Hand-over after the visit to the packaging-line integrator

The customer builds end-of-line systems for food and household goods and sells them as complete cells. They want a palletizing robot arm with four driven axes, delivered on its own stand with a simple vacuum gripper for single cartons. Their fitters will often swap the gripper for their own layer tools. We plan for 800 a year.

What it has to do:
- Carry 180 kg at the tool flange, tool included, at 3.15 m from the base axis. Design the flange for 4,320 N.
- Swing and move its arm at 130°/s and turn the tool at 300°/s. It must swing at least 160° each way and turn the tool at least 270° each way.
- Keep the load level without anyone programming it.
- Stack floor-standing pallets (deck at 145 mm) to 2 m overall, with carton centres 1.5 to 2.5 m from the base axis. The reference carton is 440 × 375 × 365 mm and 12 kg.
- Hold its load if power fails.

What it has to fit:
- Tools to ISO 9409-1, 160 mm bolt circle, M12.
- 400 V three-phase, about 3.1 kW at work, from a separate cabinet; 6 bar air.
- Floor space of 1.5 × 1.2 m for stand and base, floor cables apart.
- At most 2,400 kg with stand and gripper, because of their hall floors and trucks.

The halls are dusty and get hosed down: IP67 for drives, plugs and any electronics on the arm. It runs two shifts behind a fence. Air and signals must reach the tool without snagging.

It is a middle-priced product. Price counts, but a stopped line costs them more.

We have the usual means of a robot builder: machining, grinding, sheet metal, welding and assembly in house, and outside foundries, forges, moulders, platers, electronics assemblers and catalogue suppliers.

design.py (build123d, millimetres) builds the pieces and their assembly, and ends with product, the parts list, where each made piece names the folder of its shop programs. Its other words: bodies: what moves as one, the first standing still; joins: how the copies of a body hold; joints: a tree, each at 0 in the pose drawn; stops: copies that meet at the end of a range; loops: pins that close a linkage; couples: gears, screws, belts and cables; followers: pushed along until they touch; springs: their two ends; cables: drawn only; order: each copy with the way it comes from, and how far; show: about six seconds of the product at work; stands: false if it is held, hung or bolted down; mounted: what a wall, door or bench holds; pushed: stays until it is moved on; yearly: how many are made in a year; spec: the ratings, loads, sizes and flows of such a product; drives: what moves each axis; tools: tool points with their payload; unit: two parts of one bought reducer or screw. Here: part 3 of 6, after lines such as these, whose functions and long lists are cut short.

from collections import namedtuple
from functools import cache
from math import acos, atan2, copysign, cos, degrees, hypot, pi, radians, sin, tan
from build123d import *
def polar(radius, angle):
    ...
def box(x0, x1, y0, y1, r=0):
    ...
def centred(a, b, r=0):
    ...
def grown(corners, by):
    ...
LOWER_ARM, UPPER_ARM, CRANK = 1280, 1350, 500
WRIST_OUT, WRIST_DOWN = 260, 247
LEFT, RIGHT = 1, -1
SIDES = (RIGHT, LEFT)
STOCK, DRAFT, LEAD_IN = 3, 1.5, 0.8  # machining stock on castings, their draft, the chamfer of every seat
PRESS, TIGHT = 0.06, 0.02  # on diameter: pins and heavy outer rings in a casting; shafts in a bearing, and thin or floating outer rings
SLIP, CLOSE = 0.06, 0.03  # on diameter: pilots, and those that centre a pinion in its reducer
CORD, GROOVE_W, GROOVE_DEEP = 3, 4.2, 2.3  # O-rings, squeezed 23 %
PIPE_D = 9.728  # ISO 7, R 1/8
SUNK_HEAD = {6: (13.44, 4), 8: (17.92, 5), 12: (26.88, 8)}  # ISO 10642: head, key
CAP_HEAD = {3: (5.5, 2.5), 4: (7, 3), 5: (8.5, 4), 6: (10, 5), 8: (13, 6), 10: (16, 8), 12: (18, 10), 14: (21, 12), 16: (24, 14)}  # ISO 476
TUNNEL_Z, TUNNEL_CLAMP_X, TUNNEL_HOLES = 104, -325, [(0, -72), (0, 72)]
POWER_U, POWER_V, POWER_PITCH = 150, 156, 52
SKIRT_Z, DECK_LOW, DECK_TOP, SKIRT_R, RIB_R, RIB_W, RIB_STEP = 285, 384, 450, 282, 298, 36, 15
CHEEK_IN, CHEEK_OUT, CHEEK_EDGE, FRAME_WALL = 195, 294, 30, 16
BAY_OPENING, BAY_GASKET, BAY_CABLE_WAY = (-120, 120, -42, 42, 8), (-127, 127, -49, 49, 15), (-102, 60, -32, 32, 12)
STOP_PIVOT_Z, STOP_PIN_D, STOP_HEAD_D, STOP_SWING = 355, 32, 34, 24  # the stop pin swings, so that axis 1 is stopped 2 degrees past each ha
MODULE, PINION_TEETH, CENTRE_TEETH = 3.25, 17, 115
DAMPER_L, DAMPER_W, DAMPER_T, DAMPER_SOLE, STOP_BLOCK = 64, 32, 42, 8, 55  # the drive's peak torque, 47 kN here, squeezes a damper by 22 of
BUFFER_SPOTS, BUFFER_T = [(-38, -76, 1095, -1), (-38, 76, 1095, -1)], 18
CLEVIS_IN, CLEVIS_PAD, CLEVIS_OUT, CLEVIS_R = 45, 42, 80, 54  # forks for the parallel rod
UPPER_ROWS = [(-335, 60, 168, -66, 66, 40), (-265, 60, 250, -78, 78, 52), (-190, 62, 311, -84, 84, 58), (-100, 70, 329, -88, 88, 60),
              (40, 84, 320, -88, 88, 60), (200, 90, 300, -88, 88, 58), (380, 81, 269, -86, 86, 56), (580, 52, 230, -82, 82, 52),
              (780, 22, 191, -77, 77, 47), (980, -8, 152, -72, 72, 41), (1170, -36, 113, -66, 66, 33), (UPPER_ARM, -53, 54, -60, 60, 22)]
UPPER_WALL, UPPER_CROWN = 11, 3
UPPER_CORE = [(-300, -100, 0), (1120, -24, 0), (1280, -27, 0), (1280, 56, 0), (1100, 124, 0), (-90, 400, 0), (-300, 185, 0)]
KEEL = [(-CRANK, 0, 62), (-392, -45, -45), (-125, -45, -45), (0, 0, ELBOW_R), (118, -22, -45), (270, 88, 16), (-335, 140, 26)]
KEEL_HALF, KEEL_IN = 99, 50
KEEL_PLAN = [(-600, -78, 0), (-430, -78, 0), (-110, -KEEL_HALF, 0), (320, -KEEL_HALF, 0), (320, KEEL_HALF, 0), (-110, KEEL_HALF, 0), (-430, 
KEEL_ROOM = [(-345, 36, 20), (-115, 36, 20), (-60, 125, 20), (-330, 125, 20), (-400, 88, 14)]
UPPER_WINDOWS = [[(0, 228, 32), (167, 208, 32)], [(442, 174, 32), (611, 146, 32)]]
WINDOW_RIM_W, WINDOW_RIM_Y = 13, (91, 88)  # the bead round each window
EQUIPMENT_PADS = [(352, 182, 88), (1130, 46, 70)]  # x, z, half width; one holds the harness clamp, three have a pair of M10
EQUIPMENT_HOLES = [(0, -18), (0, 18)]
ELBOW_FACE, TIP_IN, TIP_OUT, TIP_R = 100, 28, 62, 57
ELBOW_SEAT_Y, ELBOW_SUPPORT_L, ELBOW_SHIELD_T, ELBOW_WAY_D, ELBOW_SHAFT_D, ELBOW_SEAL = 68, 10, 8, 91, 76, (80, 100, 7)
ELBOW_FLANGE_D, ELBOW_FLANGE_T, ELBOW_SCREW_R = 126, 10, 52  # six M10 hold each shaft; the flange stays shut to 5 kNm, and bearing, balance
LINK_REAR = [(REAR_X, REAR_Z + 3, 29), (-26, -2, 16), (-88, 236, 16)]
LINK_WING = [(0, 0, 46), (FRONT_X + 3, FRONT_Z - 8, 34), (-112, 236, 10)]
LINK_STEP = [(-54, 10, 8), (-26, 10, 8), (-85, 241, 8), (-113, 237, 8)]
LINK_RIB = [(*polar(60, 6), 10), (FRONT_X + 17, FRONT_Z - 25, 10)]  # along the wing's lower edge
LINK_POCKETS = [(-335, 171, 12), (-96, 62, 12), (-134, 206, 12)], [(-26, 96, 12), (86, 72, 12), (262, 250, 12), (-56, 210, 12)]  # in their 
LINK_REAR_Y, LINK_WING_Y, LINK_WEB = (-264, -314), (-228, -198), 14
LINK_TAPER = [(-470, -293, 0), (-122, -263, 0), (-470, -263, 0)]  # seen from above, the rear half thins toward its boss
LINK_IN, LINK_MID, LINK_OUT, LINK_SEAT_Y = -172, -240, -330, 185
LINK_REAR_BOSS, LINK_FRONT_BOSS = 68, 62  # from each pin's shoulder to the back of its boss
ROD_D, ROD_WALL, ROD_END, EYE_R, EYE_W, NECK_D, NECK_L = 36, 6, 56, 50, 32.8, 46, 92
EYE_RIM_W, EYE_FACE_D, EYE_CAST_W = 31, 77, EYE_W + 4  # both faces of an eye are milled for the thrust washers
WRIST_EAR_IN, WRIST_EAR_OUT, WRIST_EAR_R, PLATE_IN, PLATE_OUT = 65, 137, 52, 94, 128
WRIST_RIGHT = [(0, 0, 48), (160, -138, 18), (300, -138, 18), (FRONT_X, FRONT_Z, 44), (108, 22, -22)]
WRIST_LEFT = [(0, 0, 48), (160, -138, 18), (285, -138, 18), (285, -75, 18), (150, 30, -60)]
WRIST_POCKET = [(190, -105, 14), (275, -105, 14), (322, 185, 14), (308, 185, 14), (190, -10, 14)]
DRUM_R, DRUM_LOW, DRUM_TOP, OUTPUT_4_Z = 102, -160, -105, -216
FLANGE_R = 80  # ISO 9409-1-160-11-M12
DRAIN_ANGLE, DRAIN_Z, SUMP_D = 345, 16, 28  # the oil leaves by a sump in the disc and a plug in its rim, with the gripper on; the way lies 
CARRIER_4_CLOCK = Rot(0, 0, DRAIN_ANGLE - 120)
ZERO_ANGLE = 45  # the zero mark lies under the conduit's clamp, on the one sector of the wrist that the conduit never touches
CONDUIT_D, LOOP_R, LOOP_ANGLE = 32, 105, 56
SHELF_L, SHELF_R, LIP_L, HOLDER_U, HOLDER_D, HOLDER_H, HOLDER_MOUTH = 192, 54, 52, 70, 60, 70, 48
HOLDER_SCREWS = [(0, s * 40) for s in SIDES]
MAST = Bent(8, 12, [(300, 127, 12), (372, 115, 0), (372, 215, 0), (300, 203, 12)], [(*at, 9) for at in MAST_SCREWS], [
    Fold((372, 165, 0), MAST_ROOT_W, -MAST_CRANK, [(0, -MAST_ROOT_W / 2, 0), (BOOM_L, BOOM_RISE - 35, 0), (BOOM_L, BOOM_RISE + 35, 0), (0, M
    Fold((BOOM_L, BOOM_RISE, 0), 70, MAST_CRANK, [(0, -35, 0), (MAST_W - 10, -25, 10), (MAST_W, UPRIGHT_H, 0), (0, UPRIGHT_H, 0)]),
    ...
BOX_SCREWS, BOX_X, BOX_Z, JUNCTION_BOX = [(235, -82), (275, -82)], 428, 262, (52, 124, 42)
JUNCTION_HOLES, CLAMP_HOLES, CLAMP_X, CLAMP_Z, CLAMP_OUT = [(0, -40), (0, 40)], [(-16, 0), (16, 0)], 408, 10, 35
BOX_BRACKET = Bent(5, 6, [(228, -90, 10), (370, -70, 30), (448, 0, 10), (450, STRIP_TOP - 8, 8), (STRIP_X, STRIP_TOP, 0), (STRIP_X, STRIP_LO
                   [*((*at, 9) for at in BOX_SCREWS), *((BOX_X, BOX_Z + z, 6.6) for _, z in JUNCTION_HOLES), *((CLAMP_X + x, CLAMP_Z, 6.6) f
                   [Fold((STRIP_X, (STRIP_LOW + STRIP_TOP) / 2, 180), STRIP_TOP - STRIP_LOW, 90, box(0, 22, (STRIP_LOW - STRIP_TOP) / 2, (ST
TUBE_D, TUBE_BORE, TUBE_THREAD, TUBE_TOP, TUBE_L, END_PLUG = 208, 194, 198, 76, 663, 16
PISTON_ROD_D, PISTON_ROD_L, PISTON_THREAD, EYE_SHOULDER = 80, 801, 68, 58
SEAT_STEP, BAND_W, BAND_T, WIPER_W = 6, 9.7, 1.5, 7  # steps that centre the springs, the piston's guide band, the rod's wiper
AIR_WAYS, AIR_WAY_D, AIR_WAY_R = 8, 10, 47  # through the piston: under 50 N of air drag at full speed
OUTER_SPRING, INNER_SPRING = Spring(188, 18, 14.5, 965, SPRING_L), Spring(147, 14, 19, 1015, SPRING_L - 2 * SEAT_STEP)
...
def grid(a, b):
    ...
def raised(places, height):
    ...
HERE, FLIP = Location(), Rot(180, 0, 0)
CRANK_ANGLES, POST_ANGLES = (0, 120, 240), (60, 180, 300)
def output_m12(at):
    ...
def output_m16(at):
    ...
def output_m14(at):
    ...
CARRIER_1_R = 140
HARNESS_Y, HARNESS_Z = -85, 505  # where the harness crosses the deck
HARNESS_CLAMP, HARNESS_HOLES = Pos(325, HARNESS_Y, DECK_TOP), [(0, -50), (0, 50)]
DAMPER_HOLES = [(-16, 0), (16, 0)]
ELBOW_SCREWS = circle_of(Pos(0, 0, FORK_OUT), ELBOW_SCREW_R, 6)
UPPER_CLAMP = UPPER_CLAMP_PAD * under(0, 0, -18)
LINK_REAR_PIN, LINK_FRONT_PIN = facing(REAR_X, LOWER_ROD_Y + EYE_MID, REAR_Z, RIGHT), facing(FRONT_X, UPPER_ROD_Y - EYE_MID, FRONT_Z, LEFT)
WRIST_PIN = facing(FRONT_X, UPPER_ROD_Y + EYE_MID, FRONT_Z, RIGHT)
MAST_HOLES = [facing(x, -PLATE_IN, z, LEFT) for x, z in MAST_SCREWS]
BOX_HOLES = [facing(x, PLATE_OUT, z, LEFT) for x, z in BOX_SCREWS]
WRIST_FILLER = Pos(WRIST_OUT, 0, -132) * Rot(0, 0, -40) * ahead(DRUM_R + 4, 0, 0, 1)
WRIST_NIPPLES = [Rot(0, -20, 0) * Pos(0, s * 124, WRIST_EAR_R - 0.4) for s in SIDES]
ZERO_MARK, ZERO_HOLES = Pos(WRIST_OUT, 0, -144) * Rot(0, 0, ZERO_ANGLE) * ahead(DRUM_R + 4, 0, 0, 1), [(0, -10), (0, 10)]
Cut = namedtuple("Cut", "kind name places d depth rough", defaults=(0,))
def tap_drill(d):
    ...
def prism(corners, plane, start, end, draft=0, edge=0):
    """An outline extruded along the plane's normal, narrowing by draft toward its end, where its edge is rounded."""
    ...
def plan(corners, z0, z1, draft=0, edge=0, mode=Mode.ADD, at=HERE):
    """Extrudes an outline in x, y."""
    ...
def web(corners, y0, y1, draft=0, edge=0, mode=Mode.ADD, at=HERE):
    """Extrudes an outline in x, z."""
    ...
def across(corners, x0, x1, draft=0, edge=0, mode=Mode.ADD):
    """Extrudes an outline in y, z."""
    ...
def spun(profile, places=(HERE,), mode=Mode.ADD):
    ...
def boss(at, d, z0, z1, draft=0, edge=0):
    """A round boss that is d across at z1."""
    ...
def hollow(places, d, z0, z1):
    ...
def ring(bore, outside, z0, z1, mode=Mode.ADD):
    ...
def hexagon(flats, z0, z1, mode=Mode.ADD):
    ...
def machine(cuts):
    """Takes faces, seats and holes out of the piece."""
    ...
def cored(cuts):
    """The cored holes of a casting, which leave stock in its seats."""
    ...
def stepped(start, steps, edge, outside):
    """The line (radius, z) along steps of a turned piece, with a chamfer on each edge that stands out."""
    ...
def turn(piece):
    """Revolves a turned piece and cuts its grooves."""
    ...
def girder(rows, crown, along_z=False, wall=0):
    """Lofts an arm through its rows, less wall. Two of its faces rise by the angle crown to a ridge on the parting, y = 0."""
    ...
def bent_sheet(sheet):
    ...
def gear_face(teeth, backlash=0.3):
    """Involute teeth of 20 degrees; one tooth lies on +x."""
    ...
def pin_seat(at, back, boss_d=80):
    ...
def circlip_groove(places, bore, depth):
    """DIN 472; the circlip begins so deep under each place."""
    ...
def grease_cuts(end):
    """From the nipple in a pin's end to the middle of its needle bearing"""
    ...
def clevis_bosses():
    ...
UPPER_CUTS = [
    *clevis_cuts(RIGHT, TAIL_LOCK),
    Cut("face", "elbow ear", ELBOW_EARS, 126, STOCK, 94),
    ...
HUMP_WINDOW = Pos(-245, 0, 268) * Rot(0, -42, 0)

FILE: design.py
@cache
def upper_arm_casting():
    with BuildPart() as keel:
        for s in SIDES:
            web(KEEL, 0, s * (KEEL_HALF + 5), DRAFT)
        plan(KEEL_PLAN, -100, 200, mode=Mode.INTERSECT)
    with BuildPart() as part:
        add(girder(UPPER_ROWS, UPPER_CROWN))
        add(keel.part)
        for s in SIDES:
            for window, y in zip(UPPER_WINDOWS, WINDOW_RIM_Y):
                web(grown(window, WINDOW_RIM_W), s * (y - 14), s * y, 20)
            for x, z, y in EQUIPMENT_PADS:
                web([(x, z + dz, 17) for _, dz in EQUIPMENT_HOLES], s * (y - 10), s * y, 10)
        add(girder(UPPER_ROWS, UPPER_CROWN, wall=UPPER_WALL) & prism(UPPER_CORE, Plane.XZ, -100, 100), mode=Mode.SUBTRACT)
        plan(centred(26, 60, 8), -9, 0, 5, at=UPPER_CLAMP)
        web(KEEL_ROOM, -58, 58, mode=Mode.SUBTRACT)
        web([(95, 55, 14), (205, 82, 10), (205, 125, 10), (95, 125, 14)], -66, 66, mode=Mode.SUBTRACT)
        plan(box(-190, 135, -KEEL_IN, KEEL_IN, 45), -100, 150, mode=Mode.SUBTRACT)  # the harness comes in between the ears
        web([(-600, -100, 0), (-325, -100, 0), (-325, 24, 0), (-420, 44, 0), (-470, 130, 0), (-600, 130, 0)], -CLEVIS_IN, CLEVIS_IN, mode=Mode.SUBTRACT)
        for window in UPPER_WINDOWS:
            web(window, -110, 110, mode=Mode.SUBTRACT)
        plan([(-22, 0, 30), (22, 0, 30)], -45, 30, mode=Mode.SUBTRACT, at=HUMP_WINDOW)
        for s in SIDES:
            boss(facing(0, 0, 0, s), 120, 90, ELBOW_FACE + STOCK, 5)
            boss(facing(UPPER_ARM, 0, 0, s), 2 * TIP_R - 2, 10, TIP_OUT + STOCK, DRAFT, 6)
        plan(box(1235, 1450, -TIP_IN, TIP_IN, 26), -100, 150, mode=Mode.SUBTRACT)  # and leaves through the tip
        hollow([facing(0, 0, 0, LEFT)], ELBOW_WAY_D - 2 * STOCK, -ELBOW_FACE, ELBOW_FACE)
        clevis_bosses()
        boss(Pos(-375, 0, 0), 34, 110, 172, 8, 5)  # lifting boss
        cored(UPPER_CUTS)
    return part.part


def make_upper_arm():
    with BuildPart() as part:
        add(upper_arm_casting())
        machine(UPPER_CUTS)
    return part.part


LINK_CUTS = [
    Cut("face", "hub", [facing(0, LINK_IN, 0, LEFT), facing(0, LINK_OUT, 0, RIGHT)], 128, STOCK, 84),
    Cut("seat", "seal seat", [facing(0, LINK_IN, 0, LEFT)], 100, 10, 84),
    Cut("bore", "bearing seats", [facing(0, LINK_IN - 10, 0, LEFT)], LINK_BEARING.outside - PRESS, LINK_IN - LINK_OUT - 3, 84),
    circlip_groove([facing(0, LINK_IN, 0, LEFT)], LINK_BEARING.outside, LINK_CLIP_Y + LINK_IN),
    *pin_seat(LINK_REAR_PIN, LINK_REAR_BACK), *pin_seat(LINK_FRONT_PIN, LINK_FRONT_BACK),
]

@cache
def elbow_link_casting():
    (rear_in, rear_out), (wing_out, wing_in) = LINK_REAR_Y, LINK_WING_Y
    with BuildPart() as part:
        web(LINK_REAR, rear_in, rear_out, DRAFT, 12)
        plan(LINK_TAPER, -50, 300, mode=Mode.SUBTRACT)
        web(LINK_WING, wing_out, wing_in, DRAFT, 6)
        for y in (rear_in - 1, wing_out + 1):
            web(LINK_STEP, LINK_MID, y, DRAFT)
        web(LINK_RIB, wing_out + 1, wing_out - 9, 5, 6)
        web(LINK_POCKETS[0], rear_in + 1, rear_out + LINK_WEB, 3, 6, Mode.SUBTRACT)
        web(LINK_POCKETS[1], wing_in + 1, wing_out + LINK_WEB, 3, 6, Mode.SUBTRACT)
        for s, y in ((LEFT, LINK_IN), (RIGHT, LINK_OUT)):
            boss(facing(0, y, 0, s), 120, -abs(y - LINK_MID), STOCK, DRAFT, 6)
        for at, back in ((LINK_REAR_PIN, LINK_REAR_BOSS), (LINK_FRONT_PIN, LINK_FRONT_BOSS)):
            spun([(0, -back), (40, -back), (45, 5 - back), (47, -12), (45, -9), (40, -8), (39, STOCK - PIN_COLLAR_T), (0, STOCK - PIN_COLLAR_T)], [at])
        for at, back, floor in ((LINK_REAR_PIN, LINK_REAR_BOSS, LINK_REAR_BACK), (LINK_FRONT_PIN, LINK_FRONT_BOSS, LINK_FRONT_BACK)):
            spun([(0, -back - 1), (33, -back - 1), (28, -floor), (0, -floor)], [at], Mode.SUBTRACT)  # recess for the pin's screw
        cored(LINK_CUTS)
    return part.part


def make_elbow_link():
    with BuildPart() as part:
        add(elbow_link_casting())
        machine(LINK_CUTS)
    return part.part


def eye_cuts():
    """The bearing goes in from the nut's side, +y, so that the shoulder behind it keeps the eye on its pin."""
    return [Cut("face", "thrust face", [facing(0, s * EYE_W / 2, 0, s) for s in SIDES], EYE_FACE_D + 3, (EYE_CAST_W - EYE_W) / 2, 44),
            Cut("seat", "needle bearing seat", [facing(0, EYE_W / 2, 0, LEFT)], EYE_BEARING.outside - TIGHT, (EYE_W + EYE_BEARING.wide) / 2, 49),
            Cut("seat", "seal seat", [facing(0, -EYE_BEARING.wide / 2, 0, LEFT)], EYE_SHOULDER_D, 12, 49)]


def eye_ring(radius):
    half = EYE_RIM_W / 2
    side = [(radius - 0.6, half - 3.4), (radius - 4, half), (EYE_FACE_D / 2 + 0.5, half), (EYE_FACE_D / 2, EYE_CAST_W / 2), (0, EYE_CAST_W / 2)]
    spun([*((r, -z) for r, z in side[::-1]), (radius, 0), *side], [facing(0, 0, 0, LEFT)])


ROD_EYE_CUTS = [*eye_cuts(), Cut("drill", "rod socket", [Pos(0, 0, NECK_L)], ROD_D + 0.25, NECK_L - ROD_END)]  # the eyes are welded on, then bored to their distance in one fixture


@cache
def rod_eye_casting():
    with BuildPart() as part:
        eye_ring(EYE_R)
        spun([(0, 36), (14, 36), (NECK_D / 2, 47), (NECK_D / 2, NECK_L - 4), (NECK_D / 2 - 2, NECK_L - 0.6), (0, NECK_L)])
        cored(ROD_EYE_CUTS)
    return part.part


def make_rod_eye():
    with BuildPart() as part:
        add(rod_eye_casting())
        machine(ROD_EYE_CUTS)
    return part.part


def levelling_rod(centres):
    with BuildPart() as part:
        ring(ROD_D - 2 * ROD_WALL, ROD_D, ROD_END, centres - ROD_END)
    return part.part


def make_lower_rod():
    return levelling_rod(LOWER_ARM)


def make_upper_rod():
    return levelling_rod(UPPER_ARM)


# ================================================================ wrist
WRIST_EARS = [facing(0, s * WRIST_EAR_OUT, 0, s) for s in SIDES]
WRIST_CUTS = [
    Cut("face", "pivot ear", WRIST_EARS, 108, STOCK, 62),
    Cut("bore", "pivot bearing seats", WRIST_EARS[:1], WRIST_BEARING.outside - PRESS, 2 * WRIST_EAR_OUT + 7, 62),
    circlip_groove(WRIST_EARS, WRIST_BEARING.outside, WRIST_EAR_OUT - WRIST_CLIP_Y - CIRCLIPS[WRIST_BEARING.outside].thick),
    Cut("tap", "grease nipples", WRIST_NIPPLES, 6, 20),
    *pin_seat(WRIST_PIN, WRIST_BACK),
    Cut("face", "reducer face", [under(WRIST_OUT, 0, DRUM_LOW)], 2 * DRUM_R + 4, STOCK, 128),
    Cut("seat", "reducer pilot", [under(WRIST_OUT, 0, DRUM_LOW)], 134, 12, 120),
    Cut("tap", "reducer screws", circle_of(under(WRIST_OUT, 0, DRUM_LOW), REDUCER_4.bolt_r, 8), 8, 19),
    Cut("face", "motor face", [Pos(WRIST_OUT, 0, DRUM_TOP)], 148, STOCK, 74),
    Cut("seat", "motor pilot", [Pos(WRIST_OUT, 0, DRUM_TOP)], WRIST_MOTOR.pilot, 30, 74),
    Cut("tap", "motor screws", circle_of(Pos(WRIST_OUT, 0, DRUM_TOP), WRIST_MOTOR.bolt_r, (0, 90, 180, 270)), 8, 16),
    Cut("face", "plug seat", [WRIST_FILLER], 36, STOCK),
    Cut("tap", "oil plug", [WRIST_FILLER], 20, 46),
    Cut("tap", "zero mark", spots(ZERO_MARK, ZERO_HOLES), 4, 8),
    Cut("tap", "brackets", MAST_HOLES + BOX_HOLES, 8, 18),
]


@cache
def wrist_housing_casting():
    with BuildPart() as part:
        for s, plate in ((RIGHT, WRIST_RIGHT), (LEFT, WRIST_LEFT)):
            web(plate, s * PLATE_IN, s * PLATE_OUT, DRAFT, 10)
            boss(facing(0, 0, 0, s), 2 * WRIST_EAR_R - 2, WRIST_EAR_IN, WRIST_EAR_OUT + STOCK, DRAFT, 6)
            web([(20, -20, 24), (165, -132, 20), (268, -132, 20), (190, -78, -30)], s * (PLATE_IN + 2), s * 72, edge=6)  # ribs from ear to drum
        web(WRIST_POCKET, -PLATE_OUT - 1, 5 - PLATE_OUT, 25, mode=Mode.SUBTRACT)
        spun([(0, -50), (46, -50), (50, -46), (49, -12), (46, -9), (40, -8), (39, STOCK - PIN_COLLAR_T), (0, STOCK - PIN_COLLAR_T)], [WRIST_PIN])
        web([(100, -100, 9), (165, -143, 9), (200, -143, 9), (200, -120, 9)], -PLATE_IN - 2, PLATE_IN + 2)  # floor
        spun([(0, DRUM_LOW - STOCK), (DRUM_R, DRUM_LOW - STOCK), (DRUM_R, DRUM_TOP - 8), (DRUM_R - 6, DRUM_TOP - 2), (73.5, DRUM_TOP - 1), (72.5, DRUM_TOP + STOCK), (0, DRUM_TOP + STOCK)], [Pos(WRIST_OUT, 0)])
        boss(WRIST_FILLER, 32, -14, STOCK, 5)
        plan(centred(24, 40, 4), -12, 0, at=ZERO_MARK)
        spun([(0, DRUM_LOW), (62, DRUM_LOW), (62, -138), (54, -130), (0, -130)], [Pos(WRIST_OUT, 0)], Mode.SUBTRACT)  # oil room
        cored(WRIST_CUTS)
    return part.part


def make_wrist_housing():
    with BuildPart() as part:
        add(wrist_housing_casting())
        machine(WRIST_CUTS)
    return part.part


DISC_SEAT = WRIST_DOWN + OUTPUT_4_Z
DISC_R = TOOL_DISC.outside[0][0] / 2
DISC_DRAIN = Rot(0, 0, DRAIN_ANGLE) * ahead(DISC_R, 0, DRAIN_Z, 1)
DISC_CUTS = [
    Cut("sink", "reducer screws", output_m14(CARRIER_4_CLOCK * under(0, 0, 8)), 23, 14),
    Cut("drill", "reducer screws", output_m14(CARRIER_4_CLOCK * under(0, 0, 22)), 14.5, 10),
    Cut("tap", "tool screws", circle_of(FLIP, FLANGE_R, range(30, 360, 30)), 12, 29),
    Cut("ream", "locating hole", circle_of(FLIP, FLANGE_R, [0]), 12, 14),
    Cut("drill", "zero dot", [Rot(0, 0, ZERO_ANGLE) * ahead(DISC_R, 0, 18, 1)], 3, 2),
    Cut("sink", "O-ring seats", output_m14(CARRIER_4_CLOCK * Pos(0, 0, DISC_SEAT)), 19, 1.2),
    Cut("sink", "oil sump", [Pos(0, 0, DISC_SEAT)], SUMP_D, DISC_SEAT - DRAIN_Z + 3),
    Cut("drill", "drain way", [DISC_DRAIN], tap_drill(PIPE_D), DISC_R - SUMP_D / 2 + 2),
    Cut("tap", "drain plug", [DISC_DRAIN], PIPE_D, 11),
]


def make_tool_disc():
    with BuildPart() as part:
        turn(TOOL_DISC)
        machine(DISC_CUTS)
    return part.part


def make_zero_mark():
    with BuildPart() as part:
        plan([(-8, -16, 2), (84, -16, 2), (86, -3, 0), (80, 0, 0), (86, 3, 0), (84, 16, 2), (-8, 16, 2)], 0, 2)
        hollow(spots(HERE, ZERO_HOLES), 4.5, 0, 2)
    return part.part


def make_hose_mast():
    return bent_sheet(MAST)


def make_box_bracket():
    return bent_sheet(BOX_BRACKET)


# ================================================================ balancer
HEAD_PLUG = Turned(-TUBE_TOP - END_PLUG, [(TUBE_THREAD, -TUBE_TOP), (TUBE_D, 16 - TUBE_TOP)], (), [(TUBE_THREAD, 2, -TUBE_TOP - END_PLUG, -TUBE_TOP - 4, True)], [(TUBE_THREAD - 3, -TUBE_TOP - 4, -TUBE_TOP, True)])
EYE_PLUG = Turned(-EYE_SHOULDER - 28, [(PISTON_THREAD, -EYE_SHOULDER), (PISTON_ROD_D, 11 - EYE_SHOULDER)], (), [(PISTON_THREAD, 2, -EYE_SHOULDER - 28, -EYE_SHOULDER - 4, True)], [(PISTON_THREAD - 3, -EYE_SHOULDER - 4, -EYE_SHOULDER, True)])
UNLOADING_HOLE = Pos(72, 0, -52)  # with axis 2 at 9 degrees, an M12 x 50 in here presses on the piston's crown and frees both eyes; the tube is greased through it
BREATHER_HOLE = Rot(0, 0, 180) * UNLOADING_HOLE  # for the 1.3 litres that the rod displaces
HEAD_CUTS = [*eye_cuts(), Cut("tap", "unloading screw", [UNLOADING_HOLE], 12, 30), Cut("tap", "breather", [BREATHER_HOLE], PIPE_D, 27)]


def turned_plug(plug):
    """Turns the threaded plug and its shoulder on a cast eye."""
    line = stepped(plug.start, plug.outside, plug.edge, True)[:-2] + [(plug.outside[-1][0] / 2, plug.outside[-1][1])]
    spun([(0, plug.start - 10), (130, plug.start - 10), (130, line[-1][1]), *line[::-1], (0, plug.start)], mode=Mode.SUBTRACT)
    for d, z0, z1, _ in plug.grooves:
        ring(d, d + 8, z0, z1, Mode.SUBTRACT)


@cache
def balancer_head_casting():
    end = HEAD_PLUG.start - STOCK
    with BuildPart() as part:
        spun([(0, -TUBE_TOP), (80, -TUBE_TOP), (86, end), (101.5, end), (101.5, -TUBE_TOP - STOCK), (106.5, -TUBE_TOP - STOCK), (106.5, 9 - TUBE_TOP), (98, 15 - TUBE_TOP), (48, -50), (0, -48)])
        for s in SIDES:
            web([(0, 0, 44), (-60, -66, 6), (60, -66, 6)], 0, s * (EYE_RIM_W / 2 - 2), 2, 3)
        eye_ring(46)
        spun([(0, -22), (15, -22), (13, -0.5), (0, 0)], [UNLOADING_HOLE, BREATHER_HOLE])
        cored(HEAD_CUTS)
    return part.part


def make_balancer_head():
    with BuildPart() as part:
        add(balancer_head_casting())
        turned_plug(HEAD_PLUG)
        machine(HEAD_CUTS)
    return part.part


@cache
def balancer_eye_casting():
    end = EYE_PLUG.start - STOCK
    with BuildPart() as part:
        spun([(0, end - 2.5), (36.5, end + 1), (36.5, -EYE_SHOULDER - STOCK), (42.5, -EYE_SHOULDER - 2.5), (42.5, -51), (24, -47), (14, -37), (0, -37)])
        eye_ring(45)
        cored(eye_cuts())
    return part.part


def make_balancer_eye():
    with BuildPart() as part:
        add(balancer_eye_casting())
        turned_plug(EYE_PLUG)
        machine(eye_cuts())
    return part.part


def coil_spring(spring):
    with BuildPart() as part:
        ring(spring.outer - 2 * spring.wire, spring.outer, 0, spring.fitted)
    return part.part


def make_spring_guide():
    return turned_piece(SPRING_GUIDE)


def make_outer_spring():
    return coil_spring(OUTER_SPRING)


def make_inner_spring():
    return coil_spring(INNER_SPRING)


# ================================================================ gripper
TOOL_SCREWS = circle_of(under(0, 0, -ADAPTER_T), FLANGE_R, 6)
POST_HOLES = grid(POST_PITCH, POST_PITCH)
DISTRIBUTOR_AT = Rot(0, 0, DISTRIBUTOR_ANGLE) * Pos(0, 0, -ADAPTER_T)
ADAPTER_CUTS = [
    Cut("drill", "tool screws", circle_of(HERE, FLANGE_R, 6), 13.5, ADAPTER_T + 1),
    Cut("ream", "dowel", circle_of(HERE, FLANGE_R, [-GRIPPER_CLOCK]), 12, ADAPTER_T + 1),
    Cut("sink", "post screws", spots(Pos(0, 0, 6), POST_HOLES), 15, 11),
    Cut("drill", "post screws", spots(Pos(0, 0, -5), POST_HOLES), 9, 11),
    Cut("tap", "distributor", raised(spots(DISTRIBUTOR_AT, DISTRIBUTOR_HOLES), ADAPTER_T), 6, ADAPTER_T + 2),
]
POST_CUTS = [Cut("tap", "end screws", spots(Pos(0, 0, POST_L), POST_HOLES) + spots(FLIP, POST_HOLES), 8, 20)]
RAIL_TOP_X, RAIL_LOW_X = (-90, 90), (-55, 55)
RAIL_CUTS = [Cut("tap", "plate screws", [Pos(x, 0, RAIL) for x in RAIL_TOP_X + RAIL_LOW_X], 8, RAIL + 3)]
SUCTION_CUTS = [Cut("tap", "cups and fittings", spots(Pos(0, 0, SUCTION_T), CUPS), 12, SUCTION_T + 4),
                Cut("drill", "rail screws", [Pos(x, s * RAIL_Y, SUCTION_T) for x in RAIL_LOW_X for s in SIDES], 9, SUCTION_T + 1),
                Cut("drill", "ejector", spots(Pos(0, 0, SUCTION_T), EJECTOR_HOLES), 6.6, SUCTION_T + 1)]
UNIT_SCREWS = spots(HERE, MANIFOLD_HOLES + SWITCH_HOLES)
POST_SECTION = [(x * cos(a) - y * sin(a), x * sin(a) + y * cos(a)) for a in (0, pi / 2, pi, 3 * pi / 2)
                for x, y in ((30, -28), (30, -4), (27, -4), (27, -8), (20, -6), (20, 6), (27, 8), (27, 4), (30, 4), (30, 28))]  # 60 x 60 profile, slot 8


def make_gripper_adapter():
    with BuildPart() as part:
        turn(ADAPTER)
        machine(ADAPTER_CUTS)
    return part.part


def make_gripper_post():
    with BuildPart() as part:
        with BuildSketch():
            Polygon(*POST_SECTION, align=None)
            RegularPolygon(POST_CORE, 8, mode=Mode.SUBTRACT)
        extrude(amount=POST_L)
        machine(POST_CUTS)
    return part.part


def plate_blank(corners, thick):
    return prism(corners, Plane.XY, 0, thick)


def make_gripper_deck():
    with BuildPart() as part:
        add(plate_blank(DECK_PLATE, DECK_PLATE_T))
        machine(GRIPPER_DECK_CUTS)
    return part.part


GRIPPER_DECK_CUTS = [Cut("drill", "post and rails", spots(Pos(0, 0, DECK_PLATE_T), POST_HOLES + [(x, s * RAIL_Y) for x in RAIL_TOP_X for s in SIDES]), 9, DECK_PLATE_T + 1),
                     Cut("drill", "valves", raised(UNIT_SCREWS, DECK_PLATE_T), 6.6, DECK_PLATE_T + 1)]


def make_gripper_rail():
    with BuildPart() as part:
        plan(centred(RAIL_L, RAIL), 0, RAIL)
        machine(RAIL_CUTS)
    return part.part


def make_suction_plate():
    with BuildPart() as part:
        add(plate_blank(SUCTION_PLATE, SUCTION_T))
        machine(SUCTION_CUTS)
    return part.part


# ================================================================ shafts, pins and rings
def turned_piece(sizes, cuts=()):
    with BuildPart() as part:
        turn(sizes)
        if cuts:
            machine(cuts)
    return part.part


RIGHT_SHAFT_CUTS = [Cut("drill", "flange screws", raised(ELBOW_SCREWS, ELBOW_FLANGE_T), 11, ELBOW_FLANGE_T + 1)]
LEFT_SHAFT_CUTS = [*RIGHT_SHAFT_CUTS, *grease_cuts(LEFT_END)]
ROD_PIN_CUTS = [Cut("tap", "pin screw", [under(0, 0, ROD_PIN.start)], 12, 29), *grease_cuts(PIN_L)]
PISTON_CUTS = [Cut("drill", "air ways", circle_of(Pos(0, 0, PISTON.outside[-1][1]), AIR_WAY_R, AIR_WAYS), AIR_WAY_D, PISTON.outside[-1][1] + 1)]


def make_right_elbow_shaft():
    return turned_piece(RIGHT_ELBOW_SHAFT, RIGHT_SHAFT_CUTS)


def make_left_elbow_shaft():
    return turned_piece(LEFT_ELBOW_SHAFT, LEFT_SHAFT_CUTS)


def make_rod_pin():
    return turned_piece(ROD_PIN, ROD_PIN_CUTS)


def make_wrist_shaft():
    return turned_piece(WRIST_SHAFT)


def make_clevis_shaft():
    return turned_piece(CLEVIS_SHAFT)


def make_crank_journal():
    return turned_piece(CRANK_JOURNAL)


def make_crank_spacer():
    return turned_piece(CRANK_SPACER)


def make_elbow_spacer():
    return turned_piece(ELBOW_SPACER)


def make_elbow_shield():
    return turned_piece(ELBOW_SHIELD)


def make_cup_ring():
    return turned_piece(CUP_RING)


def make_elbow_support():
    return turned_piece(ELBOW_SUPPORT)


def make_link_support():
    return turned_piece(LINK_SUPPORT)


def make_pin_ring():
    return turned_piece(PIN_RING)


def make_support_washer():
    return turned_piece(SUPPORT_WASHER)


def make_thrust_washer():
    return turned_piece(THRUST_WASHER)


def make_cover_washer():
    return turned_piece(COVER_WASHER)


def make_guide_sleeve():
    return turned_piece(GUIDE_SLEEVE)


STOP_PIN_CUTS = [Cut("drill", "pivot", [facing(0, STOP_HEAD_D / 2, 0, LEFT)], 12.2, STOP_HEAD_D + 1)]


def make_stop_pin():
    with BuildPart() as part:
        turn(STOP_PIN)
        machine(STOP_PIN_CUTS)
    return part.part


def make_mark_pin():
    return turned_piece(MARK_PIN)


def make_balancer_tube():
    return turned_piece(BALANCER_TUBE)


def make_end_wall():
    return turned_piece(END_WALL)


def make_guide_ring():
    return turned_piece(GUIDE_RING)


def make_piston_rod():
    return turned_piece(PISTON_ROD)


def make_piston():
    return turned_piece(PISTON, PISTON_CUTS)


# ================================================================ bought: reducers
def reducer_posts(r, play=0):
    corner = r.seat / 16
    return [[(*polar(radius, p + a), corner + play) for radius, a in ((0.62 * r.seat, -26), *((r.seat - 1.3 * corner, a) for a in (-30, -10, 10, 30)), (0.62 * r.seat, 26))] for p in POST_ANGLES]


def face_groove(bore):
    """The groove for an O-ring in the face z = 0."""
    ring(bore, bore + 2 * GROOVE_W, 0, GROOVE_DEEP, Mode.SUBTRACT)


def crank_places(r, at=HERE):
    return circle_of(at, r.crank, CRANK_ANGLES)


@cache
def reducer_case(r):
    (_, z1, z2, z3), pins = r.z, (r.seat + r.race) / 2
    with BuildPart() as part:
        spun([*r.case, (r.seat + 6, r.case[-1][1]), (r.seat + 6, z3 + 0.5), (r.race, z3 + 0.5), (r.race, z2), (pins, z2), (pins, z1), (r.race, z1), (r.race, r.case[0][1])])
        hollow(circle_of(HERE, r.bolt_r, r.bolts), r.bolt_d + 1, 0, r.case[-1][1])
        if r is REDUCER_1:
            hollow(circle_of(HERE, r.bolt_r, r.bolts), 20, 0, r.bolt_z)
    return part.part


@cache
def reducer_carrier(r):
    z0, z1, z2, z3 = r.z
    with BuildPart() as part:
        spun([(r.bore, 0), (r.hub - 1, 0), (r.hub - SLIP / 2, 1), (r.hub - SLIP / 2, z0), (r.seat, z0), (r.seat, z1), (r.bore, z1)])
        for post in reducer_posts(r):
            plan(post, z1, z2)
        spun([(r.bore, z2), (r.seat, z2), (r.seat, z3), (r.seat + 4, z3), (r.seat + 4, z3 + 3), (r.bore, z3 + 3)])
        hollow(crank_places(r), 0.7 * r.planet, z1 - 6, z3 + 3)
        face_groove(r.seal)
        if r is REDUCER_1:
            hollow([HERE], 175, z3 - 15, z3 + 3)
            hollow(circle_of(HERE, CARRIER_1_R, 18), 16, 0, 30)
        elif r is REDUCER_2:
            hollow(output_m12(HERE), 12, 0, 24)
            hollow(output_m16(HERE), 16, 0, 34)
        else:
            hollow(output_m14(HERE), 14, 0, 19.5)
    return part.part


@cache
def reducer_bearing(r):
    with BuildPart() as part:
        ring(2 * r.seat + SLIP, 2 * r.race, 0.05, r.z[1] - r.z[0])
    return part.part


@cache
def reducer_disc(r):
    thick = (r.z[2] - r.z[1]) / 2 - 0.7
    with BuildPart() as part:
        ring(2 * r.bore - 6, r.seat + r.race - 1, 0, thick)
        hollow(crank_places(r), 0.7 * r.planet, 0, thick)
        for window in reducer_posts(r, 1):
            plan(window, 0, thick, mode=Mode.SUBTRACT)
    return part.part


@cache
def reducer_crank(r):
    low, gear = r.z[1] - 6, r.z[3] + 4
    with BuildPart() as part:
        spun([(0, low), (0.35 * r.planet, low), (0.35 * r.planet, gear), (r.planet, gear), (r.planet, gear + r.face), (0, gear + r.face)])
    return part.part


def bearing_places(r, at):
    return [at * Pos(0, 0, r.z[0]), at * under(0, 0, r.z[3])]


def disc_places(r, at):
    return [at * Pos(0, 0, r.z[1] + 0.1), at * under(0, 0, r.z[2] - 0.1)]


def make_centre_gear():
    with BuildPart() as part:
        extrude(Pos(0, 0, 152) * gear_face(CENTRE_TEETH), 28, dir=(0, 0, 1))
        ring(180, 330, 152, 168, Mode.SUBTRACT)
        spun([(0, 87), (69.97, 87), (69.97, 106), (78, 106), (78, 122), (74, 122), (74, 187), (70 + TIGHT / 2, 187), (70 + TIGHT / 2, 205), (0, 205)])
        hollow([HERE], 124, 80, 210)
    return part.part

def pinion(motor, hub_d, d, length, teeth=0):
    (end_d, end_l, screw), (key_w, key_h) = motor.shaft, motor.key
    with BuildPart() as part:
        ring(0, hub_d, -end_l - 2, SHAFT_SHOULDER - 0.5)
        ring(0, d, -length, -end_l)
        if teeth:
            extrude(Pos(0, 0, -length) * gear_face(teeth), 32, dir=(0, 0, 1))
        machine([Cut("seat", "shaft end", [Pos(0, 0, SHAFT_SHOULDER - 0.5)], end_d, end_l + SHAFT_SHOULDER - 0.5)])
        plan(box(0, end_d / 2 + key_h + 0.3, -key_w / 2, key_w / 2), -end_l, 0, mode=Mode.SUBTRACT)  # keyway
        hollow([HERE], screw + 0.5, -length, 0)
        hollow([HERE], CAP_HEAD[screw][0] + 1, -length, -end_l - PINION_WEB)
    return part.part


def pinion_screw_at(motor):
    return under(0, 0, -motor.shaft[1] - PINION_WEB)


# ================================================================ bought: motors
def motor_square(m, z0, z1, corner, edge=0):
    half = m.side / 2
    plan([(x * cos(a) - y * sin(a), x * sin(a) + y * cos(a), 6) for a in (0, pi / 2, pi, 3 * pi / 2) for x, y in ((half - 6, corner - half), (half - 6, half - corner))], z0, z1, edge=edge)


def motor_flutes(m, z0, z1):
    r = CAP_HEAD[m.bolt_d][0] / 2 + 3
    for a in range(45, 360, 90):
        plan([(*polar(m.bolt_r, a), r), (*polar(m.bolt_r + 30, a), r + 16)], z0, z1, mode=Mode.SUBTRACT)


@cache
def motor_housing(m):
    bore, outside, wide = m.bearing
    with BuildPart() as part:
        motor_square(m, 0, m.flange, 0.08 * m.side)
        motor_square(m, m.flange, m.housing, 0.2 * m.side)
        motor_flutes(m, m.flange, m.housing)
        spun([(0, -4), (m.pilot / 2 - 1, -4), (m.pilot / 2 - CLOSE / 2, -3), (m.pilot / 2 - CLOSE / 2, 0), (0, 0)])
        spun([(0, -4), (bore / 2 + 8, -4), (bore / 2 + 8, m.front), (outside / 2, m.front), (outside / 2, m.front + wide), (m.stator, m.front + wide), (m.stator, m.rear),
              (outside / 2, m.rear), (outside / 2, m.rear + wide), (m.stator, m.rear + wide), (m.stator, m.housing), (0, m.housing)], mode=Mode.SUBTRACT)
        hollow(circle_of(HERE, m.bolt_r, 4), m.bolt_d + 1, 0, m.flange)
        face_groove(m.seal)
    return part.part


def motor_socket(m):
    return facing(0, -m.side / 2, (m.housing + m.length) / 2, RIGHT)


@cache
def motor_lid(m):
    socket, outer, inner = motor_socket(m), SOCKET_THREAD / 2, SOCKET_BORE / 2
    with BuildPart() as part:
        motor_square(m, m.housing, m.length, 0.24 * m.side, 4)
        motor_flutes(m, m.housing, m.length)
        spun([(0, -2), (15, -2), (15, SOCKET_Z), (outer, SOCKET_Z), (outer, SOCKET_L), (inner, SOCKET_L), (inner, SOCKET_Z), (0, SOCKET_Z)], [socket])
        plan(box(inner - 1.5, inner + 1, -1.5, 1.5), SOCKET_Z, SOCKET_L - 1, at=socket)  # key
        hollow([HERE], 2 * m.stator, m.housing, m.length - 5)
        for at in spots(Pos(0, 0, m.length), grid(0.84 * m.side, 0.42 * m.side)):  # the lid's screws
            boss(at, 9, -1, 3, edge=1)
            plan([(*polar(2.3, a), 0) for a in range(0, 360, 60)], 0.5, 3, mode=Mode.SUBTRACT, at=at)
    return part.part


@cache
def motor_plug(cable_d):
    nut, nose = SOCKET_THREAD / 2, SOCKET_BORE / 2 - 0.1
    with BuildPart() as part:  # its coupling nut and the insert that seals both cables are drawn as one with it
        spun([(0, SOCKET_Z + 1), (nose, SOCKET_Z + 1), (nose, SOCKET_L), (nut, SOCKET_L), (nut, SOCKET_Z + 2), (16, SOCKET_Z + 2), (16, 18), (14, 20), (13.5, MOTOR_PLUG_L), (0, MOTOR_PLUG_L)])
        plan(box(nose - 1.6, nose + 1, -1.7, 1.7), SOCKET_Z, SOCKET_L, mode=Mode.SUBTRACT)  # keyway
        for x, d in ((POWER_LEAD_X, cable_d), (RESOLVER_LEAD_X, RESOLVER_D)):
            hollow([Pos(x, 0)], d, MOTOR_PLUG_L - 4, MOTOR_PLUG_L)
    return part.part


@cache
def motor_stator(m):
    low, high = m.front + m.bearing[2] + 3, m.rear - 3
    with BuildPart() as part:
        spun([(m.rotor + 5, low), (m.stator - 8, low), (m.stator - 8, low + 14), (m.stator, low + 14), (m.stator, high - 14), (m.stator - 8, high - 14), (m.stator - 8, high),
              (m.rotor + 5, high), (m.rotor + 5, high - 14), (m.rotor + 0.8, high - 14), (m.rotor + 0.8, low + 14), (m.rotor + 5, low + 14)])
    return part.part


@cache
def motor_rotor(m):
    seat, low, (end_d, end_l, screw) = m.bearing[0] / 2 - SLIP / 2, m.front + m.bearing[2] + 0.05, m.shaft
    with BuildPart() as part:
        spun([(0, -end_l), ((end_d + m.fit) / 2, -end_l), ((end_d + m.fit) / 2, SHAFT_SHOULDER), (seat, SHAFT_SHOULDER), (seat, low), (seat + 3, low), (seat + 3, low + 17), (m.rotor, low + 17), (m.rotor, m.rear - 17),
              (seat + 3, m.rear - 17), (seat + 3, m.rear - 0.05), (seat, m.rear - 0.05), (seat, m.housing + 16), (0, m.housing + 16)])
        plan(box(0, end_d / 2 + m.key[1], -m.key[0] / 2, m.key[0] / 2), -end_l, SHAFT_SHOULDER - 1)  # key
        hollow([HERE], screw, -end_l, 2.5 * screw - end_l)
    return part.part


@cache
def plain_ring(bore, outside, wide):
    with BuildPart() as part:
        ring(bore, outside, 0, wide)
    return part.part


def motor_brake(m):
    return plain_ring(m.bearing[0] + 0.4, 2 * m.stator - 8, m.housing - m.rear - m.bearing[2])


def motor_resolver(m):
    return plain_ring(m.bearing[0] + 0.6, m.bearing[1], 16)


# ================================================================ bought: bearings, seals, fasteners
def raceway(b, play=0.0):
    """Where the outer ring meets the rollers, which are drawn as one with the inner ring."""
    r = (b.bore + 2 * b.outside) / 6 + play
    if b.cup:
        return [(r + 2.5, 0), (r + 2.5, b.wide - b.cup), (r - 2.5, b.wide - 3), (r - 2.5, b.wide)]
    return [(r - 2, 0), (r - 2, 3 - play), (r, 3 - play), (r, b.wide - 3 + play), (r - 2, b.wide - 3 + play), (r - 2, b.wide)]


@cache
def inner_ring(b):
    with BuildPart() as part:
        spun([(b.bore / 2, 0), *raceway(b), (b.bore / 2, b.wide)])
    return part.part


@cache
def outer_ring(b):
    track = raceway(b, 0.03)[bool(b.cup):]
    with BuildPart() as part:
        spun([(b.outside / 2, track[0][1]), *track, (b.outside / 2, b.wide)])
    return part.part


@cache
def lip_seal(bore, outside, wide):
    lip, rim = bore / 2 - 0.6, outside / 2 + 0.2  # as made, before they are squeezed
    with BuildPart() as part:
        spun([(lip + 1.5, 0), (rim, 0), (rim, wide), (rim - 1.7, wide), (rim - 1.7, 2), (lip + 3.5, 2), (lip + 3, wide - 1), (lip, wide - 1), (lip, wide - 3)])
    return part.part


@cache
def sealing_cap(d, wide):
    with BuildPart() as part:
        spun([(0, 0), (0, -1.5), (d / 2 - 2, -1.5), (d / 2 - 2, -wide), (d / 2 - 0.6, -wide), (d / 2 + 0.4, 1 - wide), (d / 2 + 0.4, 0)])
    return part.part


@cache
def lock_nut(d, outside, wide):
    with BuildPart() as part:  # DIN 981
        spun([(d / 2, 0), (outside / 2 - 4, 0), (outside / 2, 2.5), (outside / 2, wide), (d / 2, wide)])
        for a in range(0, 360, 90):
            plan(box(outside / 2 - 3, outside, -3, 3), 0, wide, mode=Mode.SUBTRACT, at=Rot(0, 0, a))
    return part.part


@cache
def circlip(bore):
    clip = CIRCLIPS[bore]
    r, shift = clip.groove / 2, clip.back / 4
    with BuildPart() as part:  # DIN 472
        with BuildSketch():
            Circle(r)
            with Locations((shift, 0)):
                Circle(r - clip.back + shift, mode=Mode.SUBTRACT)
            with Locations(*(polar(r - clip.lug / 3, s * 17) for s in SIDES)):
                Circle(2 * clip.lug / 3)
            Circle(r, mode=Mode.INTERSECT)
            with Locations(*(polar(r - clip.lug / 2, s * 17) for s in SIDES)):
                Circle(clip.eye / 2, mode=Mode.SUBTRACT)
            Polygon((0, 0), polar(2 * r, -11), polar(2 * r, 11), align=None, mode=Mode.SUBTRACT)
        extrude(amount=clip.thick)
    return part.part


@cache
def o_ring(bore, cord=CORD):
    with BuildPart() as part:
        Torus((bore + cord) / 2, cord / 2)
    return part.part


def shank(d, length):
    return [(0, -length), (d / 2 - 0.6, -length), (d / 2, 0.6 - length), (d / 2, 0)]


@cache
def cap_screw(d, length):
    head, key = CAP_HEAD[d]
    with BuildPart() as part:
        spun([*shank(d, length), (head / 2, 0), (head / 2, 0.9 * d), (head / 2 - 0.1 * d, d), (0, d)])
        hexagon(key, 0.45 * d, d, Mode.SUBTRACT)
    return part.part


@cache
def sunk_screw(d, length):
    head, key = SUNK_HEAD[d]
    with BuildPart() as part:
        spun([*shank(d, length)[:-1], (d / 2, (d - head) / 2), (head / 2, 0), (0, 0)])
        hexagon(key, -0.36 * d, 0, Mode.SUBTRACT)
    return part.part


@cache
def button_screw(length):
    with BuildPart() as part:  # ISO 7380, M6
        spun([*shank(6, length), (5.25, 0), (5.25, 0.5), (4.75, 1.3), (3.7, 2.5), (2.4, 3.3), (0, 3.3)])
        hexagon(4, 1.3, 3.3, Mode.SUBTRACT)
    return part.part


def make_base_bolt():
    with BuildPart() as part:
        spun([*shank(24, 140), (0, 0)])
        hexagon(36, 0, 15)
    return part.part


@cache
def set_screw(d, length):
    with BuildPart() as part:
        spun([*shank(d, length), (0, 0)])
        hexagon(d / 2, -0.78 * d, 0, Mode.SUBTRACT)
    return part.part


def blind_sleeve(d, length, thread_d, thread_l):
    """A dowel or standoff, tapped at z = length."""
    with BuildPart() as part:
        ring(0, d, 0, length)
        hollow([HERE], thread_d, length - thread_l, length)
    return part.part


def make_oil_plug():
    with BuildPart() as part:
        spun([*shank(20, 12), (13, 0), (13, 4), (12, 5), (0, 5)])
        hexagon(10, -2, 5, Mode.SUBTRACT)
    return part.part


def make_disc_drain_plug():
    with BuildPart() as part:  # DIN 906
        spun([*shank(PIPE_D, 8), (0, 0)])
        hexagon(5, -4, 0, Mode.SUBTRACT)
    return part.part


def make_breather():
    with BuildPart() as part:
        spun([*shank(PIPE_D, 7), (0, 0)])
        hexagon(13, 0, 6)
        hollow([HERE], 6, -7, 4)  # under the porous disc
    return part.part


def make_grease_nipple():
    with BuildPart() as part:  # DIN 3405
        spun([*shank(6, 6), (0, 0)])
        hexagon(7, 0, 3)
        spun([(0, 1), (1, 1), (2.5, 3), (0, 3)], mode=Mode.SUBTRACT)
    return part.part


def make_guide_band():
    bore = PISTON.grooves[1][0]
    with BuildPart() as part:
        ring(bore, bore + 2 * BAND_T, 0, BAND_W)
        plan(box(0, bore, -3, 3), 0, BAND_W, mode=Mode.SUBTRACT)  # the gap lets the air past the piston
    return part.part


def make_drain_coupling():
    with BuildPart() as part:
        spun([*shank(20, 12), (10, 20), (14, 20), (14, 40), (12, 42), (0, 42)])
        hexagon(24, 0, 12)
    return part.part


def sunk_hole(d, sole, top, places=(HERE,)):
    """For a countersunk screw in a steel sole."""
    r, head = d / 2 + 0.3, SUNK_HEAD[d][0] / 2
    spun([(0, 0), (r, 0), (r, sole - head + r), (head + 0.2, sole + 0.2), (head + 0.2, top), (0, top)], places, Mode.SUBTRACT)


def make_damper():
    with BuildPart() as part:
        plan(centred(DAMPER_L, DAMPER_W, 5), 0, DAMPER_T, edge=3)
        sunk_hole(8, DAMPER_SOLE, DAMPER_T, spots(HERE, DAMPER_HOLES))
    return part.part


def make_buffer():
    with BuildPart() as part:
        spun([(0, 0), (18, 0), (18, 6), (15, BUFFER_T), (0, BUFFER_T)])
        sunk_hole(6, 6, BUFFER_T)
    return part.part


# ================================================================ bought: electrics and pneumatics
def make_round_connector():
    with BuildPart() as part:  # bulkhead socket with its keyed plug
        spun([(7.5, -14), (11, -14), (11, 0), (15, 0), (15, 14), (12.5, 15), (12.5, 36), (9, 46), (7.5, 46)])
    return part.part


def hex_nut(d, flats, high):
    with BuildPart() as part:
        hexagon(flats, 0, high)
        hollow([HERE], d, 0, high)
    return part.part


def make_power_connector():
    with BuildPart() as part:
        plan(centred(66, 66, 6), 0, 5)
        plan(centred(42, 58, 8), 5, 62, edge=6)
        plan(centred(62, 22, 3), 12, 34)  # locking levers
        plan(centred(39, 39, 4), -18, 0)
        hollow([HERE], 28, 5, 62)
        hollow(spots(HERE, grid(POWER_PITCH, POWER_PITCH)), 4.5, 0, 5)
    return part.part


def tapped_block(corners, height, holes, d, edge=3):
    """A bought unit that is screwed on from beneath."""
    with BuildPart() as part:
        plan(corners, 0, height, edge=edge)
        hollow(spots(HERE, holes), d, 0, 2.5 * d)
    return part.part


def make_harness_clamp():
    middle = HARNESS_Z - DECK_TOP
    with BuildPart() as part:
        plan(centred(20, 120, 4), 0, 6)
        across(box(-39, 39, 1, middle + 21, 4), -10, 10)
        across(box(-30, 30, middle - 9, middle + 11, 3), -10, 10, mode=Mode.SUBTRACT)
        hollow(spots(HERE, HARNESS_HOLES), 9, 0, 6)
    return part.part


def arm_clamp(wide, high, window, holes):
    with BuildPart() as part:
        add(tapped_block(centred(20, wide, 4), high, holes, 8))
        across(box(*window, 3), -10, 10, mode=Mode.SUBTRACT)
    return part.part


def in_tunnel(lane):
    """y and z of a cable in the base's tunnel."""
    return 2 * lane.y, TUNNEL_Z / 2 - lane.x


def make_tunnel_clamp():
    with BuildPart() as part:
        plan(centred(20, 164, 4), 0, 6)
        across(box(-58, 58, 1, 88, 4), -10, 10)
        for lane in (*MOTOR_LANES, BRAKE_LANE, SIGNAL_LANE, USER_LANE, BUS_LANE, AIR_LANE, EARTH_LANE):
            y, z = in_tunnel(lane)
            hollow([ahead(0, -y, TUNNEL_Z - z, 1)], lane.d, -10, 10)
        hollow(spots(HERE, TUNNEL_HOLES), 9, 0, 6)
    return part.part


def make_bay_grommet():
    with BuildPart() as part:
        plan(grown(box(*BAY_CABLE_WAY), 5), 0, 3)
        plan(grown(box(*BAY_CABLE_WAY), 1), -FRAME_WALL, 0)  # as made, before it is squeezed
        plan(grown(box(*BAY_CABLE_WAY), -4), -FRAME_WALL, -5, mode=Mode.SUBTRACT)
        hollow(spots(under(MEASURING_U, 0, 0), RESOLVER_SOCKETS), RESOLVER_D, -6, 6)
        hollow(spots(under(MEASURING_U, 0, 0), [SIGNAL_SOCKET]), SIGNAL_LANE.d, -6, 6)
        hollow(spots(Pos(BRAKE_U, 0), [BRAKE_SOCKET]), BRAKE_LANE.d, -6, 6)
    return part.part


def make_button_boot():
    top = BAY_COVER_T
    with BuildPart() as part:
        spun([(0, -0.7), (2, -0.7), (2, top + 1), (3, top + 1), (3, -0.7), (4.7, -0.7), (4.7, 0), (4.4, 0), (4.4, top), (6, top), (6, top + 1), (3.5, top + 2.5), (0, top + 3)])
    return part.part


def make_battery_clip():
    with BuildPart() as part:
        plan(centred(38, 76, 6), 0, BOARD_T)
        plan(centred(BATTERY[0] + 4, BATTERY[1] + 4, 4), BOARD_T, 12)
        plan(centred(*BATTERY[:2], 2), BOARD_T, 12, mode=Mode.SUBTRACT)
        hollow(spots(HERE, BATTERY_HOLES), 3.2, 0, BOARD_T)
    return part.part


def make_battery():
    with BuildPart() as part:
        plan(centred(*BATTERY[:2], 2), 0, BATTERY[2])
    return part.part


LUG_BARREL = (-10, 0, 12)


def make_earth_lug():
    x, _, high = LUG_BARREL
    with BuildPart() as part:
        plan([(0, 0, 6), (x, 0, 3.5)], 0, 1.5)
        boss(Pos(x, 0), 6.5, 1, high)
        hollow([HERE], 6.4, 0, 1.5)
    return part.part


def collars(places, d, length):
    """Glands, plugs and push-in fittings are drawn as one with their unit"""
    for at in places:
        boss(at, d, -2, 0.6 * length)
        boss(at, d - 2, 0, length, edge=0.5)


def seam(corners, z):
    """The joint between a housing and its lid."""
    plan(grown(corners, 1), z, z + 1, mode=Mode.SUBTRACT)
    plan(grown(corners, -1), z, z + 1)


def screw_heads(places):
    for at in places:
        boss(at, 7, -1, 2, edge=0.8)
        plan(centred(8, 1.2), 1, 3, mode=Mode.SUBTRACT, at=at)


HOLDER_FLANGE, PORT_L = 10, 10


def make_conduit_holder():
    r, mouth, throat = HOLDER_D / 2, HOLDER_MOUTH / 2, CONDUIT_D / 2 + 1
    with BuildPart() as part:
        with BuildSketch(Plane.XZ):
            with BuildLine():
                Polyline((mouth, 0), (SHELF_R - 5, 0), (SHELF_R - 5, HOLDER_FLANGE), (r, HOLDER_FLANGE), (r, 30), (r + 1.5, 30), (r + 1.5, 40), (r, 40))
                TangentArc((r, 40), (mouth + 1.5, HOLDER_H), tangent=(0, 1))
                Line((mouth + 1.5, HOLDER_H), (mouth, HOLDER_H))
                ThreePointArc((mouth, HOLDER_H), (throat, HOLDER_H / 2), (mouth, 0))  # the bore flares to both ends
            make_face()
        revolve(axis=Axis.Z)
        hollow(spots(HERE, HOLDER_SCREWS), 6, 0, HOLDER_FLANGE)
    return part.part


def make_conduit_clamp():
    with BuildPart() as part:
        web([(-24, 0, 0), (24, 0, 0), (0, CLAMP_OUT, 24)], -20, 20)
        hollow([facing(0, 0, CLAMP_OUT, LEFT)], CONDUIT_D, -20, 20)
        hollow(spots(HERE, CLAMP_HOLES), 6, 0, 15)
    return part.part


# on the junction box: the plugs for user power and fieldbus, the air inlet, and the conduit's gland
BOX_AT = facing(BOX_X, PLATE_OUT, BOX_Z, RIGHT)
BOX_PORTS = [*(facing(s * 12, -JUNCTION_BOX[1] / 2, 16, RIGHT) for s in SIDES), Pos(0, -18, JUNCTION_BOX[2])]
BOX_GLAND, GLAND_L = facing(-2, JUNCTION_BOX[1] / 2, JUNCTION_BOX[2] / 2, LEFT) * Rot(0, 30, 0), 26


def make_junction_box():
    wide, high, deep = JUNCTION_BOX
    with BuildPart() as part:
        add(tapped_block(centred(wide, high, 5), deep, JUNCTION_HOLES, 6, 2))
        seam(centred(wide, high, 5), deep - 10)
        screw_heads(spots(Pos(0, 0, deep), grid(wide - 14, high - 14)))
        collars(BOX_PORTS, 18, PORT_L)
        boss(BOX_GLAND, CONDUIT_D + 4, -12, GLAND_L, edge=1)
    return part.part


# on the distributor: the conduit's elbow, two spare sockets, and beneath the air outlet and the leads to valves and switch
SWIVEL_AT = Pos(SWIVEL_X, 0, DISTRIBUTOR_Z[1]) * Rot(0, 0, 110)
SPARE_SOCKETS = [ahead(DISTRIBUTOR_BODY[1], 8, z, 1) for z in (-10, -42)]
DISTRIBUTOR_PORTS = [under(x, y, DISTRIBUTOR_Z[0]) for x, y in ((138, 12), (156, 12), (156, -10))]


def make_distributor():
    low, top = DISTRIBUTOR_Z
    x0, x1, y0, y1 = DISTRIBUTOR_BODY
    with BuildPart() as part:
        plan(box(*DISTRIBUTOR_BODY, 4), low, top, edge=2)
        seam(box(*DISTRIBUTOR_BODY, 4), low + 10)
        plan(box(77, x0 + 6, y0 + 2, y1 - 2, 4), -DISTRIBUTOR_FOOT, 0)
        screw_heads([facing(x, y0, z, RIGHT) for x in (x0 + 10, x1 - 10) for z in (top - 10, low + 20)])
        collars(DISTRIBUTOR_PORTS, 13, PORT_L)
        hollow(spots(HERE, DISTRIBUTOR_HOLES), 6.6, -DISTRIBUTOR_FOOT, 0)
        hollow([SWIVEL_AT], CONDUIT_D, -14, 0)
        hollow(SPARE_SOCKETS, 12, -10, 0)
    return part.part


def make_socket_cap():
    with BuildPart() as part:
        spun([*shank(12, 7), (6, 0), (10, 0), (10, 12), (8, 13), (8, 19), (6, 21), (0, 21)])
    return part.part


def make_conduit_elbow():
    outlet = ahead(0, 0, SWIVEL_H, 1)
    with BuildPart() as part:  # it swivels on its nut, with which it is drawn as one
        spun([*shank(CONDUIT_D, 11), (SWIVEL_D / 2 - 2, 0), (SWIVEL_D / 2 - 2, SWIVEL_H), (0, SWIVEL_H)])
        hexagon(SWIVEL_D + 1, 0, 10)
        with Locations((0, 0, SWIVEL_H)):
            Sphere(SWIVEL_D / 2)
        boss(outlet, SWIVEL_D - 2, 0, SWIVEL_L, edge=1)
        hollow([outlet], CONDUIT_D, SWIVEL_L - 12, SWIVEL_L)
    return part.part


# on the valve terminal: air in, the fieldbus lead, and air out to the ejector and to the filter
MANIFOLD_PORTS = [facing(70, MANIFOLD[2], 60, RIGHT), facing(70, MANIFOLD[2], 40, RIGHT), ahead(MANIFOLD[0], 88, 146, -1) * Rot(0, -50, 0), facing(-70, MANIFOLD[2], 60, RIGHT)]


def make_valve_manifold():
    x0, x1, y0, y1 = MANIFOLD
    with BuildPart() as part:
        add(tapped_block(box(*MANIFOLD, 3), MANIFOLD_H, MANIFOLD_HOLES, 6, 2))
        for z in (85, 115):
            plan(box(x0, x1, y0, y0 + 3), z, z + 8, mode=Mode.SUBTRACT)  # grooves of the extrusion
        screw_heads([ahead(x, y1 - 10, z, way) for x, way in ((x0, -1), (x1, 1)) for z in (20, 70, 120)])
        collars(MANIFOLD_PORTS, 14, PORT_L)
        boss(MANIFOLD_PORTS[2], 13, -12, 0)
        spun([(0, -1), (7, -1), (7, 6), (10, 6), (9, 26), (0, 26)], [facing(x, y0, 140, RIGHT) for x in (-70, 70)])  # exhaust silencers
    return part.part


def make_valve_terminal():
    x0, x1, y0, y1 = VALVE_BANK
    node, slice_w = 52, (x1 - x0 - 52) / VALVE_SLICES
    section = [(y0, 0, 0), (y1 - 3, 3, 3), (y1 - 3, VALVE_H - 16, 3), (y1 - 14, VALVE_H - 3, 3), (y0, VALVE_H, 0)]
    with BuildPart() as part:
        across(box(y0, y1 - 3, 0, VALVE_H - 18), x0, x1)
        across(section, x0, x0 + node)  # the fieldbus node, then the valves with their hand overrides
        across(box(y0 + 7, y1 - 7, 100, 140, 2), x0, x0 + 1.5, mode=Mode.SUBTRACT)
        collars([ahead(x0, (y0 + y1) / 2, z, -1) for z in (35, 68)], 16, 5)
        screw_heads([facing(x0 + x, y1, z, LEFT) for x in (10, node - 10) for z in (14, VALVE_H - 30)])
        for k in range(VALVE_SLICES):
            x = x0 + node + k * slice_w
            across(section, x + 2, x + slice_w)
            hollow([facing(x + slice_w / 2 + 1, y1, z, LEFT) for z in (112, 134)], 8, -2, 0)
        plan(box(x0 + node + 1, x1, y1 - 2, y1), 92, 95, mode=Mode.SUBTRACT)
    return part.part


SWITCH_PORTS = [facing(-26, SWITCH_BODY[3], SWITCH_H - 12, LEFT), Pos(-10, -194, SWITCH_H)]  # vacuum, lead


def make_vacuum_switch():
    x0, x1, y0, y1 = SWITCH_BODY
    with BuildPart() as part:
        add(tapped_block(box(*SWITCH_BODY, 3), SWITCH_H, SWITCH_HOLES, 6, 2))
        seam(box(*SWITCH_BODY, 3), 18)
        setting = ahead(x0, y0 + 14, 36, -1)
        hollow([setting], 14, -4, 0)
        screw_heads([setting * Pos(0, 0, -4), *(ahead(x0, y1 - 9, z, -1) for z in (28, SWITCH_H - 10))])
        collars(SWITCH_PORTS, 12, PORT_L)
    return part.part
